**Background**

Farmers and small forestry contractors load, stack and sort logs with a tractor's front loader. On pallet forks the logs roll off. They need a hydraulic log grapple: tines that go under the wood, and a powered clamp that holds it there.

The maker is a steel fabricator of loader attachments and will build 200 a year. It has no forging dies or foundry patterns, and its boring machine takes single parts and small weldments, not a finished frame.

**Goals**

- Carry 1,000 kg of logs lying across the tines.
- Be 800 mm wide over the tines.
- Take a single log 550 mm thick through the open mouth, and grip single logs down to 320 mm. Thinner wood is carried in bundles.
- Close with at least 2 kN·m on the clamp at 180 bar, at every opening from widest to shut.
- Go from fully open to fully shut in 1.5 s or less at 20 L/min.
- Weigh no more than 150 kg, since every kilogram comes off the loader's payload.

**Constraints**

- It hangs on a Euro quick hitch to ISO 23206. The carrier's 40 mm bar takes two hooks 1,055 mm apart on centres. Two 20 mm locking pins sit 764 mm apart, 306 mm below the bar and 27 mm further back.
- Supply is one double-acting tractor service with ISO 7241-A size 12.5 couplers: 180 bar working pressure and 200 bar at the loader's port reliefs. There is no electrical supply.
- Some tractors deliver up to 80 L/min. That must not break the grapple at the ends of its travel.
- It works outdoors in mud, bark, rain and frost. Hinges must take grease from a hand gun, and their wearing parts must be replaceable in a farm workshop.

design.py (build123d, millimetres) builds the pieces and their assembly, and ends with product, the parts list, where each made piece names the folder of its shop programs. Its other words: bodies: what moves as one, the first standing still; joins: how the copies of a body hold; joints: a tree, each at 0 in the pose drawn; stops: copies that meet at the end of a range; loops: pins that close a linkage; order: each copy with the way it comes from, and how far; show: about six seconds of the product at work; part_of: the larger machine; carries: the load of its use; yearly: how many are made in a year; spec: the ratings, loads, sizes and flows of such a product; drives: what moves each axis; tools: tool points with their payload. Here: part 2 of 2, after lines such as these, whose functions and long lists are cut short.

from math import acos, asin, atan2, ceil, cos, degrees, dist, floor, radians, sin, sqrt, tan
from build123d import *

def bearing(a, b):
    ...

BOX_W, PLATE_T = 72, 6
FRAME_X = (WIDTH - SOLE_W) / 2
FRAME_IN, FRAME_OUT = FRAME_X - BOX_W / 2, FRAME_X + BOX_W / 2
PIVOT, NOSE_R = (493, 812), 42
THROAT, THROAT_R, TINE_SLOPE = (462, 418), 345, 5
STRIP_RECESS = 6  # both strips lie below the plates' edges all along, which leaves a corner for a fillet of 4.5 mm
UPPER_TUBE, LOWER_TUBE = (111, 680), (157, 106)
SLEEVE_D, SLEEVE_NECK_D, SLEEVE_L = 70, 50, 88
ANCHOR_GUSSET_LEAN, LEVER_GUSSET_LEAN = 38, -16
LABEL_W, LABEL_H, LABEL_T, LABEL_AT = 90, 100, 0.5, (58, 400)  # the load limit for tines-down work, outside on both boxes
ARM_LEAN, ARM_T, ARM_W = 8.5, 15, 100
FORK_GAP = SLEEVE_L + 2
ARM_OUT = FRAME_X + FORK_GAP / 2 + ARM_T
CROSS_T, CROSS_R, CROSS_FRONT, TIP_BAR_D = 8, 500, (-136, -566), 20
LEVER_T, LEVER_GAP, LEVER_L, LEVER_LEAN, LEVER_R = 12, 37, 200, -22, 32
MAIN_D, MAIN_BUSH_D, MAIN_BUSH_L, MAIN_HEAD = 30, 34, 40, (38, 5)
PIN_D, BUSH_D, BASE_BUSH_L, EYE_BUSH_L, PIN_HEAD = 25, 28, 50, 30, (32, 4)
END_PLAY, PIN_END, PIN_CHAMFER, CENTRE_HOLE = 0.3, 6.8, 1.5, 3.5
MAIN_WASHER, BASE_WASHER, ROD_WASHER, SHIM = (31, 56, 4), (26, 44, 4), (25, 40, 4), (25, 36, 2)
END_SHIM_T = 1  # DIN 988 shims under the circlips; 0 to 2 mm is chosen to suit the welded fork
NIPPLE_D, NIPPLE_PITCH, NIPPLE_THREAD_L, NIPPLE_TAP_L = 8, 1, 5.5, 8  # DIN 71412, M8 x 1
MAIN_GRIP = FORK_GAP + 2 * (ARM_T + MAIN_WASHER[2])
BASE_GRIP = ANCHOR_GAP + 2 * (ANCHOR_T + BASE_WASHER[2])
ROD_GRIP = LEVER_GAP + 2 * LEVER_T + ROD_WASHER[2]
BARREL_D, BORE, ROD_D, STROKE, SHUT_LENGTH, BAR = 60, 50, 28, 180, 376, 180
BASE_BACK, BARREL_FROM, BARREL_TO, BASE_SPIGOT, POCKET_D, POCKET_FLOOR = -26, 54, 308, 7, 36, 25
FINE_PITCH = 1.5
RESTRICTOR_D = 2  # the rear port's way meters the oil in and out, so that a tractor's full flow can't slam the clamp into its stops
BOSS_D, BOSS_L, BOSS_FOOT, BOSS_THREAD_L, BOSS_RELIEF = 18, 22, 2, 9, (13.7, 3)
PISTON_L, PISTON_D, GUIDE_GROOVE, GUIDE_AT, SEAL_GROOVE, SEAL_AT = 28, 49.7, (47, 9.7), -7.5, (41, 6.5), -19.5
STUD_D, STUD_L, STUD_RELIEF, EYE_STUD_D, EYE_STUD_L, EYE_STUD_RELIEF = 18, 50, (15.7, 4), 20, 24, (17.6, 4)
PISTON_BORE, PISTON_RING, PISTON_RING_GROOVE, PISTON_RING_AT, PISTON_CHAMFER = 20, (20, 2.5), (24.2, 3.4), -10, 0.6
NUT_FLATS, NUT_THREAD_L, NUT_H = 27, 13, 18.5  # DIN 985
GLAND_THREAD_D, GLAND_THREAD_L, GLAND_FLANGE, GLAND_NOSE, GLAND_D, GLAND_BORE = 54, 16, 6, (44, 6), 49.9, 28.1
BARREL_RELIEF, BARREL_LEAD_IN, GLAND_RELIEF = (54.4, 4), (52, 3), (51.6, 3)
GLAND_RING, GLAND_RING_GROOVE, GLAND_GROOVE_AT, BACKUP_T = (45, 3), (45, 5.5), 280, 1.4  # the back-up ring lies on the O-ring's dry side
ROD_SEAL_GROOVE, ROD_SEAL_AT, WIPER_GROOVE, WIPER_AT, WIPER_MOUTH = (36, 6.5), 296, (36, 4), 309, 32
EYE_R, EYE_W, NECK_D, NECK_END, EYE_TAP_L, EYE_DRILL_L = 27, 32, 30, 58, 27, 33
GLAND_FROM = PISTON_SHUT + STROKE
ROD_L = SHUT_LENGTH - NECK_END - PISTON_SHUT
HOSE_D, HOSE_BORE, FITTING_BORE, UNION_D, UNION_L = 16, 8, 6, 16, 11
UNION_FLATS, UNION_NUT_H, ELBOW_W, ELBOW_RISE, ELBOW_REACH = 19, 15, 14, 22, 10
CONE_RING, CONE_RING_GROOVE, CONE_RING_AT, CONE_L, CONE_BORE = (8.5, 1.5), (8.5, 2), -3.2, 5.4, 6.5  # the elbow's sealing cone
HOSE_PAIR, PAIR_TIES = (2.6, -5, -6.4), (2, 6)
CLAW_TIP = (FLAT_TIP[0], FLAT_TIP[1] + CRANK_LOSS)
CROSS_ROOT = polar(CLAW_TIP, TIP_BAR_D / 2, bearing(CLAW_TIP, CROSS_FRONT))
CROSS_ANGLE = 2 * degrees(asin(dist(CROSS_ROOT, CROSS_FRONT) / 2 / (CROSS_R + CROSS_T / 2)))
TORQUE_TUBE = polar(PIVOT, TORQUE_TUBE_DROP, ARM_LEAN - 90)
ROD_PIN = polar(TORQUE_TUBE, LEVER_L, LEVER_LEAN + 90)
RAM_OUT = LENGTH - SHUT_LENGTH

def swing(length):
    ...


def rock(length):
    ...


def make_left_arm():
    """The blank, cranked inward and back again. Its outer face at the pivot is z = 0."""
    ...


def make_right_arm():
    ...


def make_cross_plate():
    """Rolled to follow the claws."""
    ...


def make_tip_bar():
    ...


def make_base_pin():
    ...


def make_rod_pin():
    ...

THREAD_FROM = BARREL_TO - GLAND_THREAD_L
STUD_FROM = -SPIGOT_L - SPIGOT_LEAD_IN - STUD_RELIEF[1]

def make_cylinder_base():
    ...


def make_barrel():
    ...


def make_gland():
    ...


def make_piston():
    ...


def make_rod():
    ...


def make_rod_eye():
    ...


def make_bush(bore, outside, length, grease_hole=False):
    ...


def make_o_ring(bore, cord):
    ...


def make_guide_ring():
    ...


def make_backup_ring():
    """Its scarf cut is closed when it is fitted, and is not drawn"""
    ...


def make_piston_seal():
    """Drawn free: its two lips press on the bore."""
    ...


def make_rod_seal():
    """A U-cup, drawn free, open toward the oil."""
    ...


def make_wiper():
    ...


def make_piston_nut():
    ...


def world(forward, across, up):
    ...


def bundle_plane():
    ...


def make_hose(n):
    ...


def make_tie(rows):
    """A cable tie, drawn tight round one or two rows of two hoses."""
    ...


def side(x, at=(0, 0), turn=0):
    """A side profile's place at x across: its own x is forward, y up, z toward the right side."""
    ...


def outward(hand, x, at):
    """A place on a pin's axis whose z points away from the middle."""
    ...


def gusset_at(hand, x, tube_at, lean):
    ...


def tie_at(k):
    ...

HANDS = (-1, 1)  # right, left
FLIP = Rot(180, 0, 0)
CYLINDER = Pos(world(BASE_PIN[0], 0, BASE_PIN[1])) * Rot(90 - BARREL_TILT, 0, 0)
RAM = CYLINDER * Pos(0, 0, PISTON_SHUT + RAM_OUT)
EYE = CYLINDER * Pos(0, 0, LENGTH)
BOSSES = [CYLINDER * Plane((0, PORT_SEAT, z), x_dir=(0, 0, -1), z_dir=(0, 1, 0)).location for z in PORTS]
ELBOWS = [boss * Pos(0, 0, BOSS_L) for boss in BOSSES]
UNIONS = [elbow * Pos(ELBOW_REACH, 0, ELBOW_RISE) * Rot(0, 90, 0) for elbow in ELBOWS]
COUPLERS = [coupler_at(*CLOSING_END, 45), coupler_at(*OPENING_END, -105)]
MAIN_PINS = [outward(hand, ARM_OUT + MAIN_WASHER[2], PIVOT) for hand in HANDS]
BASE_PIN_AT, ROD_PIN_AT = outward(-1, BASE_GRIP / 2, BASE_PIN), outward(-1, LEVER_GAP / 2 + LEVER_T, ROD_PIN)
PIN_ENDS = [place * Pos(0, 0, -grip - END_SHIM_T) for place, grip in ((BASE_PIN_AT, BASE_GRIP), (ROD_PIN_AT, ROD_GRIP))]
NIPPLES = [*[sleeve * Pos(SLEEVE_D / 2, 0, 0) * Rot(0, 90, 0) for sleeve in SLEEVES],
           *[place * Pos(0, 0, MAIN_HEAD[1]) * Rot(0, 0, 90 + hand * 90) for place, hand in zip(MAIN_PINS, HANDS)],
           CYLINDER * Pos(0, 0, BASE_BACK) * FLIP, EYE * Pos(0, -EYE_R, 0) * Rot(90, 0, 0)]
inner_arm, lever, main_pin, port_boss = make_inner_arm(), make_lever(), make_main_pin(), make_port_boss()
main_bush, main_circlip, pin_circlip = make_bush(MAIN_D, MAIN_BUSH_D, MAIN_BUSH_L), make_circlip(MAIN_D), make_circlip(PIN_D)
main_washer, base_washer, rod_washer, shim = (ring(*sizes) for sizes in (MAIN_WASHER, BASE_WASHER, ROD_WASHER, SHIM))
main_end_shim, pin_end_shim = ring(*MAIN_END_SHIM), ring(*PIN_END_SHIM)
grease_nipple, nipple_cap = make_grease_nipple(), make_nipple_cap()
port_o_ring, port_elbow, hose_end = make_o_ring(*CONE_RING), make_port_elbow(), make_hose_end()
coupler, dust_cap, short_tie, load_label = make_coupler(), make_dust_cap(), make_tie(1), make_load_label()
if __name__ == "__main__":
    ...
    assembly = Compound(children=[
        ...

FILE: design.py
        side(ARM_OUT, PIVOT, ARM_LEAN) * make_left_arm(),  # Left arm-1
        side(-ARM_OUT, PIVOT, ARM_LEAN) * make_right_arm(),  # Right arm-1
        *[side(h * (FRAME_X - (FORK_GAP + ARM_T) / 2), PIVOT, ARM_LEAN) * inner_arm for h in HANDS],  # Inner arm
        side(0, PIVOT, ARM_LEAN) * Pos(CROSS_ROOT) * Rot(0, 0, bearing(CROSS_ROOT, CROSS_FRONT) - CROSS_ANGLE / 2) * make_cross_plate(),  # Cross plate-1
        side(0, PIVOT, ARM_LEAN) * Pos(CLAW_TIP) * make_tip_bar(),  # Tip bar-1
        *[side(h * (LEVER_GAP + LEVER_T) / 2, TORQUE_TUBE, LEVER_LEAN) * lever for h in HANDS],  # Lever
        *[place * main_pin for place in MAIN_PINS],  # Main pin
        *[place * Pos(0, 0, z) * main_washer for place in MAIN_PINS for z in (-MAIN_WASHER[2], -MAIN_GRIP)],  # Main washer
        *[place * Pos(0, 0, -MAIN_GRIP - END_SHIM_T) * main_end_shim for place in MAIN_PINS],  # Main end shim
        *[place * Pos(0, 0, -MAIN_GRIP - END_SHIM_T - END_PLAY) * main_circlip for place in MAIN_PINS],  # Main circlip
        BASE_PIN_AT * make_base_pin(),  # Base pin-1
        *[BASE_PIN_AT * Pos(0, 0, z) * base_washer for z in (-BASE_WASHER[2], -BASE_GRIP)],  # Base washer
        ROD_PIN_AT * make_rod_pin(),  # Rod pin-1
        ROD_PIN_AT * Pos(0, 0, -ROD_GRIP) * rod_washer,  # Rod washer-1
        *[outward(h, LEVER_GAP / 2 - SHIM[2], ROD_PIN) * shim for h in HANDS],  # Shim
        *[place * pin_end_shim for place in PIN_ENDS],  # Pin end shim
        *[place * Pos(0, 0, -END_PLAY) * pin_circlip for place in PIN_ENDS],  # Pin circlip
        CYLINDER * make_cylinder_base(),  # Cylinder base-1
        CYLINDER * make_barrel(),  # Barrel-1
        *[place * port_boss for place in BOSSES],  # Port boss
        CYLINDER * Rot(0, 90, 0) * make_bush(PIN_D, BUSH_D, BASE_BUSH_L, True),  # Base bush-1
        CYLINDER * make_gland(),  # Gland-1
        CYLINDER * Pos(0, 0, GLAND_GROOVE_AT - BACKUP_T / 2) * make_o_ring(*GLAND_RING),  # Gland O-ring-1
        CYLINDER * Pos(0, 0, GLAND_GROOVE_AT + GLAND_RING_GROOVE[1] / 2) * make_backup_ring(),  # Back-up ring-1
        CYLINDER * Pos(0, 0, ROD_SEAL_AT) * make_rod_seal(),  # Rod seal-1
        CYLINDER * Pos(0, 0, WIPER_AT) * make_wiper(),  # Wiper-1
        RAM * make_rod(),  # Rod-1
        RAM * make_piston(),  # Piston-1
        RAM * Pos(0, 0, PISTON_RING_AT) * make_o_ring(*PISTON_RING),  # Piston O-ring-1
        RAM * Pos(0, 0, SEAL_AT) * make_piston_seal(),  # Piston seal-1
        RAM * Pos(0, 0, GUIDE_AT) * make_guide_ring(),  # Guide ring-1
        RAM * Pos(0, 0, -PISTON_L) * FLIP * make_piston_nut(),  # Piston nut-1
        EYE * make_rod_eye(),  # Rod eye-1
        EYE * Rot(0, 90, 0) * Rot(0, 0, -90) * make_bush(PIN_D, BUSH_D, EYE_BUSH_L, True),  # Eye bush-1
        *[place * grease_nipple for place in NIPPLES],  # Grease nipple
        *[place * nipple_cap for place in NIPPLES[:4]],  # Nipple cap
        *[place * Pos(0, 0, CONE_RING_AT) * port_o_ring for place in ELBOWS],  # Port O-ring
        *[place * port_elbow for place in ELBOWS],  # Port elbow
        *[place * hose_end for place in UNIONS + [c * FLIP for c in COUPLERS]],  # Hose end
        Location() * make_hose(0),  # Closing hose-1
        Location() * make_hose(1),  # Opening hose-1
        *[tie_at(k) * short_tie for k in PAIR_TIES],  # Short tie
        bundle_plane().location * make_tie(2),  # Long tie-1
        *[place * coupler for place in COUPLERS],  # Coupler
        *[place * dust_cap for place in COUPLERS],  # Dust cap
        *[side(h * (FRAME_OUT + LABEL_T / 2), LABEL_AT) * load_label for h in HANDS],  # Load label
    ])

# ======== Product
S355, PIN_STEEL = "structural steel S355", "alloy steel 42CrMo4"  # the pins' bar comes quenched and tempered
ROD_STEEL = "hardened shaft steel"
RED, BLACK, ZINC = "#c8141e paint", "black paint", "zinc steel"
PEAK_BAR = 200  # the tractor's relief valve, and the loader's port reliefs
PUSH = round(BAR / 10 * 3.1416 * BORE**2 / 4, -2)  # newtons that close the clamp at the working pressure; it opens with two thirds of this
PEAK_PUSH = round(PUSH * PEAK_BAR / BAR, -2)
PAYLOAD_KG = 1000
PAYLOAD_N = PAYLOAD_KG * 9.81
TINE_TOP = THROAT[1] - (THROAT_R + STRIP_RECESS) / cos(radians(TINE_SLOPE))  # the throat strip's face under the throat's centre
OPEN, SHUT = swing(SHUT_LENGTH), swing(SHUT_LENGTH + STROKE)
ROCKS = [rock(SHUT_LENGTH + out) for out in range(STROKE + 1)]
ACROSS, UP, FORWARD, BACKWARD = [1, 0, 0], [0, 0, 1], [0, -1, 0], [0, 1, 0]


def made(name, finish=RED, material=S355, **more):
    return {name: {"folder": name.lower().replace(" ", "_"), "material": material, "finish": finish, **more}}


def bought(name, what, finish=ZINC, material="steel", **more):
    return {name: {"bought": what, "finish": finish, "material": material, **more}}


def thread(male, d, pitch, start, end):
    return {"male": male, "d": d, "pitch": pitch, "from": list(start), "to": list(end)}


def nipple_seat(mouth, way):
    return thread(False, NIPPLE_D, NIPPLE_PITCH, mouth, Vector(mouth) + Vector(way) * NIPPLE_TAP_L)


def copies(name, *numbers):
    return [f"{name}-{n}" for n in numbers or (1,)]


def way(place, sign=1):
    return list(Plane(place).z_dir * sign)


def spot(place, *point):
    return list((place * Pos(*point)).position)


def put(names, source=None, travel=60, **more):
    return {"put": [names] if isinstance(names, str) else names, **({"from": source, "travel": travel} if source else {}), **more}


AXIS, REARWARD, PORT_UP = way(CYLINDER), way(CYLINDER, -1), way(BOSSES[0])
SIDES = [(n, hand, [hand, 0, 0]) for n, hand in enumerate(HANDS, 1)]
INNER_PLATE, OUTER_PLATE = {1: "Side plate-1", 2: "Side plate-3"}, {1: "Side plate-2", 2: "Side plate-4"}

# MAG fillets of 4 to 6 mm; the barrel has a full-penetration V seam at its base and oil-tight fillets of 3 mm round the port bosses.
# Hook plates and lug pads lie on the edges of both side plates, above the back strip's seams, and are welded to both.
# The tip bar is stitch welded from the middle outward, so that the cross plate stays straight, and 10 mm
# under each brace stay open as a vent. All are listed as whole seams, and their beads are not drawn
welds = [("Cross plate-1", "Tip bar-1"), ("Cylinder base-1", "Barrel-1"), ("Port boss-1", "Cylinder base-1"), ("Port boss-2", "Barrel-1")]
for n, arm in ((1, "Right arm-1"), (2, "Left arm-1")):
    for plate in (INNER_PLATE[n], OUTER_PLATE[n]):
        welds += [(f"{piece}-{n}", plate) for piece in ("Pivot sleeve", "Throat strip", "Back strip", "Sole", "Hook plate", "Lug pad")]
        welds += [(name, plate) for name in ("Frame tube-1", "Lower tube-1")]
    welds += [(f"{strip}-{n}", f"{end}-{n}") for strip in ("Throat strip", "Back strip") for end in ("Pivot sleeve", "Sole")]
    welds += [(f"Anchor plate-{n}", "Frame tube-1"), (f"Gusset-{n}", "Frame tube-1"), (f"Gusset-{n}", f"Anchor plate-{n}"),
              (f"Brace-{n}", OUTER_PLATE[n]), (f"Brace-{n}", f"Hook plate-{n}"), (f"Hook-{n}", f"Hook plate-{n}"), (f"Locking lug-{n}", f"Lug pad-{n}"),
              (f"Lever-{n}", "Torque tube-1"), (f"Gusset-{n + 2}", "Torque tube-1"), (f"Gusset-{n + 2}", f"Lever-{n}"),
              (f"Inner arm-{n}", "Torque tube-1"), (arm, "Torque tube-1"), (f"Inner arm-{n}", arm), ("Cross plate-1", arm), ("Tip bar-1", arm)]

# Each box is welded by itself, and then lies flat on the mill to have its sleeve bored
boxes = [{"group": f"box {n}", "steps": [
    put(INNER_PLATE[n]), put(f"Pivot sleeve-{n}", out), put(f"Throat strip-{n}", out, 100), put(f"Back strip-{n}", out, 100),
    put(OUTER_PLATE[n], out), put(f"Sole-{n}", [0, 0, -1])]} for n, _, out in SIDES]

# All pivot holes are finished before frame and clamp are put together. Each is welded in a jig, on ground mandrels through both
# sleeves, all four arms and each pair of cylinder plates; the mandrels stay in until it is cold. Paint comes before any bush or pin.
frame_steps = [
    put("Frame tube-1"),
    *[put(f"Anchor plate-{n}", out, 450) for n, _, out in SIDES],
    *[put(f"Gusset-{n}", list(Plane(gusset_at(h, 0, UPPER_TUBE, ANCHOR_GUSSET_LEAN)).y_dir), 120) for n, h, _ in SIDES],
    *[put(f"@box {n}", out, 120) for n, _, out in SIDES],
    put("Lower tube-1", ACROSS, 850),
    put(copies("Hook plate", 1, 2), BACKWARD), *[put(f"Brace-{n}", [h * 0.707, -0.707, 0], 120) for n, h, _ in SIDES],
    put(copies("Hook", 1, 2), BACKWARD), put(copies("Lug pad", 1, 2), BACKWARD), put(copies("Locking lug", 1, 2), BACKWARD)]

clamp_steps = [
    put("Torque tube-1"),
    *[put(f"Lever-{n}", out, 450) for n, _, out in SIDES],
    *[put(f"Gusset-{n + 2}", list(Plane(gusset_at(h, 0, TORQUE_TUBE, LEVER_GUSSET_LEAN)).y_dir), 120) for n, h, _ in SIDES],
    *[put(f"Inner arm-{n}", out, 150) for n, _, out in SIDES],
    put("Right arm-1", [-1, 0, 0]), put("Left arm-1", ACROSS), put("Cross plate-1", [0, -0.6, -0.8]), put("Tip bar-1", [0, 0.8, -0.6])]

# The finished cylinder is stroked and held at 1.5 times the peak pressure on each side before it is pinned in
cylinder_steps = [
    {"group": "gland", "steps": [put("Gland-1"), put(["Rod seal-1", "Wiper-1", "Back-up ring-1", "Gland O-ring-1"], in_place="opened")]},
    {"group": "piston", "steps": [put("Piston-1"), put(["Piston O-ring-1", "Piston seal-1", "Guide ring-1"], in_place="opened")]},
    {"group": "eye", "steps": [put("Rod eye-1"), put("Eye bush-1", ACROSS, 40), put("Grease nipple-6", way(NIPPLES[5]), 20)]},
    # The gland's seals go on over the rod's long lead-in at the rear, and the eye holds the rod while the nut is tightened
    {"group": "ram", "steps": [
        put("Rod-1"), put("@eye", AXIS, 40), put("@gland", REARWARD, 140), put("@piston", REARWARD), put("Piston nut-1", REARWARD, 40)]},
    *[{"group": f"elbow {n}", "steps": [put(f"Port elbow-{n}"), put(f"Port O-ring-{n}", in_place="opened")]} for n in (1, 2)],
    {"group": "cylinder", "steps": [
        put("Barrel-1"), put("Port boss-2", PORT_UP, 20), put("Cylinder base-1", REARWARD, 20), put("Port boss-1", PORT_UP, 20),
        put("Base bush-1", ACROSS), put("Grease nipple-5", REARWARD, 20), put("@ram", AXIS, 160),
        *[put(f"@elbow {n}", PORT_UP, 30) for n in (1, 2)]]}]

pin_steps = [
    *[put(f"Main bush-{2 * n - 1}", [-1, 0, 0], 50) for n in (1, 2)], *[put(f"Main bush-{2 * n}", ACROSS, 50) for n in (1, 2)],
    put("@clamp", FORWARD, 400),
    *[step for n, h, out in SIDES for step in (
        put(f"Main washer-{2 * n - 1}", out, 20), put(f"Main pin-{n}", out, 150), put(f"Main washer-{2 * n}", [-h, 0, 0], 20),
        put(f"Main end shim-{n}", [-h, 0, 0], 20), put(f"Main circlip-{n}", [-h, 0, 0], 20))],
    put("@cylinder", UP, 120),
    put("Base washer-1", [-1, 0, 0], 20), put("Base pin-1", [-1, 0, 0], 110), put("Base washer-2", ACROSS, 20),
    put("Pin end shim-1", ACROSS, 20), put("Pin circlip-1", ACROSS, 20),
    put(copies("Shim", 1, 2), UP),
    put("Rod pin-1", [-1, 0, 0], 90), put("Rod washer-1", ACROSS, 20),
    put("Pin end shim-2", ACROSS, 20), put("Pin circlip-2", ACROSS, 20),
    *[put(f"{piece}-{n}", way(NIPPLES[n - 1]), 20) for piece in ("Grease nipple", "Nipple cap") for n in (1, 2, 3, 4)]]

hose_steps = [
    *[step for n, hose in ((1, "Closing hose-1"), (2, "Opening hose-1")) for step in (
        put(f"Hose end-{n}", way(UNIONS[n - 1]), 20), put(hose, in_place="wound"), put(f"Hose end-{n + 2}", way(COUPLERS[n - 1]), 40))],
    *[step for n in (1, 2) for step in (put(f"Coupler-{n}", way(COUPLERS[n - 1]), 20), put(f"Dust cap-{n}", in_place="threaded"))],
    put(["Long tie-1", *copies("Short tie", 1, 2)], in_place="tied"),
    *[put(f"Load label-{n}", out, 40) for n, _, out in SIDES]]

product = {
    "name": "Hydraulic log grapple, 800 mm, Euro hitch",
    "yearly": 200,
    "pieces": {
        **made("Side plate"), **made("Throat strip"), **made("Back strip"), **made("Sole"), **made("Frame tube"), **made("Lower tube"),
        **made("Pivot sleeve", threads=[nipple_seat((SLEEVE_D / 2, 0, 0), (-1, 0, 0))]),
        **made("Anchor plate"), **made("Gusset"), **made("Hook plate"), **made("Brace"), **made("Hook"), **made("Lug pad"), **made("Locking lug"),
        **made("Torque tube"), **made("Left arm"), **made("Right arm"), **made("Inner arm"), **made("Cross plate"), **made("Tip bar"), **made("Lever"),
        **made("Main pin", ZINC, PIN_STEEL, threads=[nipple_seat((0, 0, MAIN_HEAD[1]), (0, 0, -1))]),
        **made("Base pin", ZINC, PIN_STEEL), **made("Rod pin", ZINC, PIN_STEEL),
        **made("Cylinder base", BLACK, threads=[nipple_seat((0, 0, BASE_BACK), (0, 0, 1))]),
        **made("Barrel", BLACK, threads=[thread(False, GLAND_THREAD_D, FINE_PITCH, (0, 0, BARREL_TO), (0, 0, THREAD_FROM))]),
        **made("Port boss", BLACK, threads=[thread(True, UNION_D, FINE_PITCH, (0, 0, BOSS_L), (0, 0, BOSS_L - BOSS_THREAD_L))]),
        **made("Gland", BLACK, "ductile iron", threads=[thread(True, GLAND_THREAD_D, FINE_PITCH, (0, 0, THREAD_FROM), (0, 0, BARREL_TO - GLAND_RELIEF[1]))]),
        **made("Piston", "steel", "steel C45"),
        **made("Rod", "chrome", ROD_STEEL, threads=[thread(True, STUD_D, FINE_PITCH, (0, 0, STUD_FROM), (0, 0, -STUD_L)),
                                                    thread(True, EYE_STUD_D, FINE_PITCH, (0, 0, ROD_L + EYE_STUD_RELIEF[1]), (0, 0, ROD_L + EYE_STUD_L))]),
        **made("Rod eye", BLACK, "steel C45", threads=[thread(False, EYE_STUD_D, FINE_PITCH, (0, 0, -NECK_END), (0, 0, EYE_TAP_L - NECK_END)),
                                                       nipple_seat((0, -EYE_R, 0), (0, 1, 0))]),
        **bought("Main bush", "wrapped bronze bush ISO 3547 30 x 34 x 40", "bronze", "phosphor bronze"),
        **bought("Base bush", "wrapped bronze bush ISO 3547 25 x 28 x 50 with grease hole", "bronze", "phosphor bronze"),
        **bought("Eye bush", "wrapped bronze bush ISO 3547 25 x 28 x 30 with grease hole", "bronze", "phosphor bronze"),
        **bought("Main washer", "plain washer DIN 125 A 31 x 56 x 4"), **bought("Base washer", "plain washer DIN 125 A 26 x 44 x 4"),
        **bought("Rod washer", "pin washer DIN 1440 25 x 40 x 4"), **bought("Shim", "support washer DIN 988 25 x 36 x 2"),
        **bought("Main end shim", "shim DIN 988 30 x 42 x 1"), **bought("Pin end shim", "shim DIN 988 25 x 35 x 1"),
        **bought("Main circlip", "circlip DIN 471 30 x 1.5", material="spring steel", flexible=True),
        **bought("Pin circlip", "circlip DIN 471 25 x 1.2", material="spring steel", flexible=True),
        **bought("Grease nipple", "grease nipple DIN 71412 A M8 x 1", threads=[thread(True, NIPPLE_D, NIPPLE_PITCH, (0, 0, 0), (0, 0, -NIPPLE_THREAD_L))]),
        **bought("Nipple cap", "grease nipple cap with tab", "#e8323c plastic", "TPE"),
        "Gland O-ring": {"bought": "ORING 45x3", "material": "rubber NBR"}, "Piston O-ring": {"bought": "ORING 20x2.5", "material": "rubber NBR"},
        "Port O-ring": {"bought": "ORING 8.5x1.5", "material": "rubber NBR"},
        **bought("Back-up ring", "scarf-cut back-up ring 45 x 50 x 1.4", "white plastic", "PTFE", flexible=True),
        **bought("Rod seal", "U-cup rod seal 28 x 36 x 5.8, 400 bar", "blue plastic", "TPU"),
        **bought("Wiper", "rod wiper 28 x 36 x 4", "black rubber", "rubber NBR"),
        **bought("Piston seal", "double-acting piston seal 50 x 41 x 5.3, 400 bar", "black rubber", "rubber NBR"),
        **bought("Guide ring", "split guide ring 50 x 47 x 9.5", "brown plastic", "acetal (POM)", flexible=True),
        **bought("Piston nut", "nylon-insert lock nut DIN 985 M18 x 1.5", threads=[thread(False, STUD_D, FINE_PITCH, (0, 0, 0), (0, 0, NUT_THREAD_L))]),
        **bought("Port elbow", "swivel nut elbow ISO 8434-1 10L with sealing cone, 315 bar", threads=[
            thread(False, UNION_D, FINE_PITCH, (0, 0, 1 - BOSS_THREAD_L), (0, 0, 2)),
            thread(True, UNION_D, FINE_PITCH, (ELBOW_REACH, 0, ELBOW_RISE), (ELBOW_REACH + UNION_L, 0, ELBOW_RISE))]),
        **bought("Hose end", "crimp hose end DKOL 10L DN8 with ferrule, 315 bar", threads=[thread(False, UNION_D, FINE_PITCH, (0, 0, 0), (0, 0, UNION_L))]),
        **bought("Closing hose", "hydraulic hose EN 857 2SC DN8, 350 bar, 1.6 m", "black rubber", "rubber NBR", grams=480),
        **bought("Opening hose", "hydraulic hose EN 857 2SC DN8, 350 bar, 1.8 m", "black rubber", "rubber NBR", grams=540),
        **bought("Coupler", "male quick coupler ISO 7241-A 12.5 with poppet, 10L stud, 250 bar", grams=140,
                 threads=[thread(True, UNION_D, FINE_PITCH, (0, 0, 0), (0, 0, -UNION_L))]),
        **bought("Short tie", "cable tie 4.8 x 120", "black plastic", "PA6", flexible=True),
        **bought("Long tie", "cable tie 4.8 x 200", "black plastic", "PA6", flexible=True),
        **bought("Dust cap", "tethered dust cap for ISO 7241-A 12.5", "#e8323c plastic", "TPE"),
        **bought("Load label", "self-adhesive label 90 x 100 x 0.5, printed with the tines-down limit of 250 kg", "white plastic", "TPU")},
    "bodies": {
        "frame": [],
        "clamp": ["Torque tube-1", "Left arm-1", "Right arm-1", "Cross plate-1", "Tip bar-1", "Rod pin-1", "Rod washer-1", "Pin end shim-2", "Pin circlip-2",
                  *[c for name in ("Inner arm", "Lever", "Main pin", "Main end shim", "Main circlip", "Shim") for c in copies(name, 1, 2)],
                  *[c for name in ("Gusset", "Grease nipple", "Nipple cap") for c in copies(name, 3, 4)], *copies("Main washer", 1, 2, 3, 4)],
        "barrel": ["Barrel-1", "Cylinder base-1", "Base bush-1", "Grease nipple-5", "Gland-1", "Gland O-ring-1", "Back-up ring-1", "Rod seal-1", "Wiper-1",
                   "Closing hose-1", "Opening hose-1", "Long tie-1", *copies("Short tie", 1, 2), *copies("Hose end", 1, 2, 3, 4),
                   *[c for name in ("Port boss", "Port O-ring", "Port elbow", "Coupler", "Dust cap") for c in copies(name, 1, 2)]],
        "rod": ["Rod-1", "Piston-1", "Piston nut-1", "Piston O-ring-1", "Piston seal-1", "Guide ring-1", "Rod eye-1", "Eye bush-1", "Grease nipple-6"]},
    "joins": [
        *[[a, b, "weld"] for a, b in welds],
        *[[f"Main bush-{n}", f"Pivot sleeve-{(n + 1) // 2}", "press"] for n in (1, 2, 3, 4)],
        ["Base bush-1", "Cylinder base-1", "press"], ["Eye bush-1", "Rod eye-1", "press"],
        ["Main pin-1", "Right arm-1", "press"], ["Main pin-2", "Left arm-1", "press"],
        ["Base pin-1", "Anchor plate-1", "press"], ["Rod pin-1", "Lever-1", "press"],  # each on its knurl
        ["Rod eye-1", "Rod-1", "glue"], ["Gland-1", "Barrel-1", "glue"],  # both are screwed home on their shoulders with medium thread locker
        *[[f"Main circlip-{n}", f"Main pin-{n}", "snap"] for n in (1, 2)], ["Pin circlip-1", "Base pin-1", "snap"], ["Pin circlip-2", "Rod pin-1", "snap"],
        *[[f"Nipple cap-{n}", f"Grease nipple-{n}", "snap"] for n in (1, 2, 3, 4)],
        *[[f"Load label-{n}", OUTER_PLATE[n], "glue"] for n in (1, 2)],
        *[[f"Hose end-{n}", hose, "crimp"] for n, hose in enumerate(["Closing hose-1", "Opening hose-1"] * 2, 1)],
        *[[tie, hose, "tie"] for tie in ("Long tie-1", *copies("Short tie", 1, 2)) for hose in ("Closing hose-1", "Opening hose-1")],
        *[[f"Dust cap-{n}", f"Coupler-{n}", "press"] for n in (1, 2)]],  # a soft cap that is pushed on by hand and pulled off to couple
    "joints": [
        {"name": "clamp", "type": "hinge", "on": "frame", "moves": "clamp", "at": spot(side(0, PIVOT)), "axis": [-1, 0, 0], "range": [SHUT, OPEN]},
        {"name": "barrel", "type": "hinge", "on": "frame", "moves": "barrel", "at": spot(CYLINDER), "axis": [-1, 0, 0], "range": [floor(min(ROCKS)), ceil(max(ROCKS))]},
        {"name": "ram", "type": "slide", "on": "barrel", "moves": "rod", "at": spot(RAM), "axis": AXIS, "range": [-RAM_OUT, STROKE - RAM_OUT]}],
    "loops": [{"between": ["rod", "clamp"], "at": spot(EYE), "axis": ACROSS}],
    "stops": [{"joint": "ram", "at": -RAM_OUT, "between": ["Piston-1", "Cylinder base-1"]},
              {"joint": "ram", "at": STROKE - RAM_OUT, "between": ["Piston-1", "Gland-1"]}],
    # Supply: one double-acting service of the tractor, 180 bar and 20 L/min. Coupler-1 and the closing hose feed the piston's side,
    # Coupler-2 and the opening hose the rod's side. The tractor's valve holds the clamp when it is centred. There are no electrics.
    # The grapple has no valve of its own: its service needs port reliefs at the peak pressure, so that an overloaded clamp gives way.
    "drives": [{"joint": "ram", "by": ["Barrel-1", "Rod-1"], "rated": PUSH, "peak": PEAK_PUSH, "speed": 170}],
    # The logs lie across both tines in the bottom of the throat: the rated 1,000 kg is the sum of the two
    "tools": [{"on": f"Throat strip-{n}", "at": list(world(THROAT[0], h * FRAME_X, TINE_TOP)), "payload_kg": PAYLOAD_KG / len(SIDES)} for n, h, _ in SIDES],
    "order": [*boxes, {"group": "clamp", "steps": clamp_steps}, *cylinder_steps, *frame_steps, *pin_steps, *hose_steps],
    "show": [{"move": {"ram": -RAM_OUT}, "seconds": 2}, {"move": {"ram": STROKE - RAM_OUT}, "seconds": 2.5}, {"move": {"ram": 0}, "seconds": 1}],
    "part_of": "tractor front loader",
    "carries": [{"on": copies("Side plate", 1, 2, 3, 4), "newtons": PAYLOAD_N}],
    "spec": {
        "grams": 150000,
        # Fully shut, claws and throat enclose 277 mm: the smallest single log that is gripped is 280 thick, and thinner ones go in bundles
        # The closing torque in N mm where it is least, fully shut. Three quarters open it is 4.6 kN m, or 6.3 kN at the claws' tips.
        "work": [{"drive": "ram", "by": "fluid", "out": "clamp", "travel": round(OPEN - SHUT), "newtons": 2000000, "rated": PUSH}],
        # The logs lie on the side plates' edges in the bottom of the throat. What soft wood passes on to the strips between them is left out
        "loads": [{"in": "Barrel-1", "bar": PEAK_BAR},
                  # At every grip the cylinder's whole force bends and twists the upper tube; its way back through the pivots is left out
                  {"on": "Base pin-1", "newtons": PEAK_PUSH, "way": REARWARD, "at": spot(CYLINDER)},
                  *[{"on": plates[n], "newtons": PAYLOAD_N / 4, "way": [0, 0, -1],
                     "at": list(world(THROAT[0], h * (FRAME_X + face * (BOX_W - PLATE_T) / 2), THROAT[1] - THROAT_R))}
                    for n, h, _ in SIDES for plates, face in ((INNER_PLATE, -1), (OUTER_PLATE, 1))]],
        "flows": [{"of": "oil", "bar": PEAK_BAR, "in": spot(COUPLERS[0], 0, 0, 60), "out": spot(CYLINDER, 0, 0, BARREL_FROM + 20), "bore": RESTRICTOR_D},
                  {"of": "oil", "bar": PEAK_BAR, "in": spot(COUPLERS[1], 0, 0, 60), "out": spot(CYLINDER, 0, BORE / 2 - 5, GLAND_FROM - 8), "bore": FITTING_BORE}]},
}
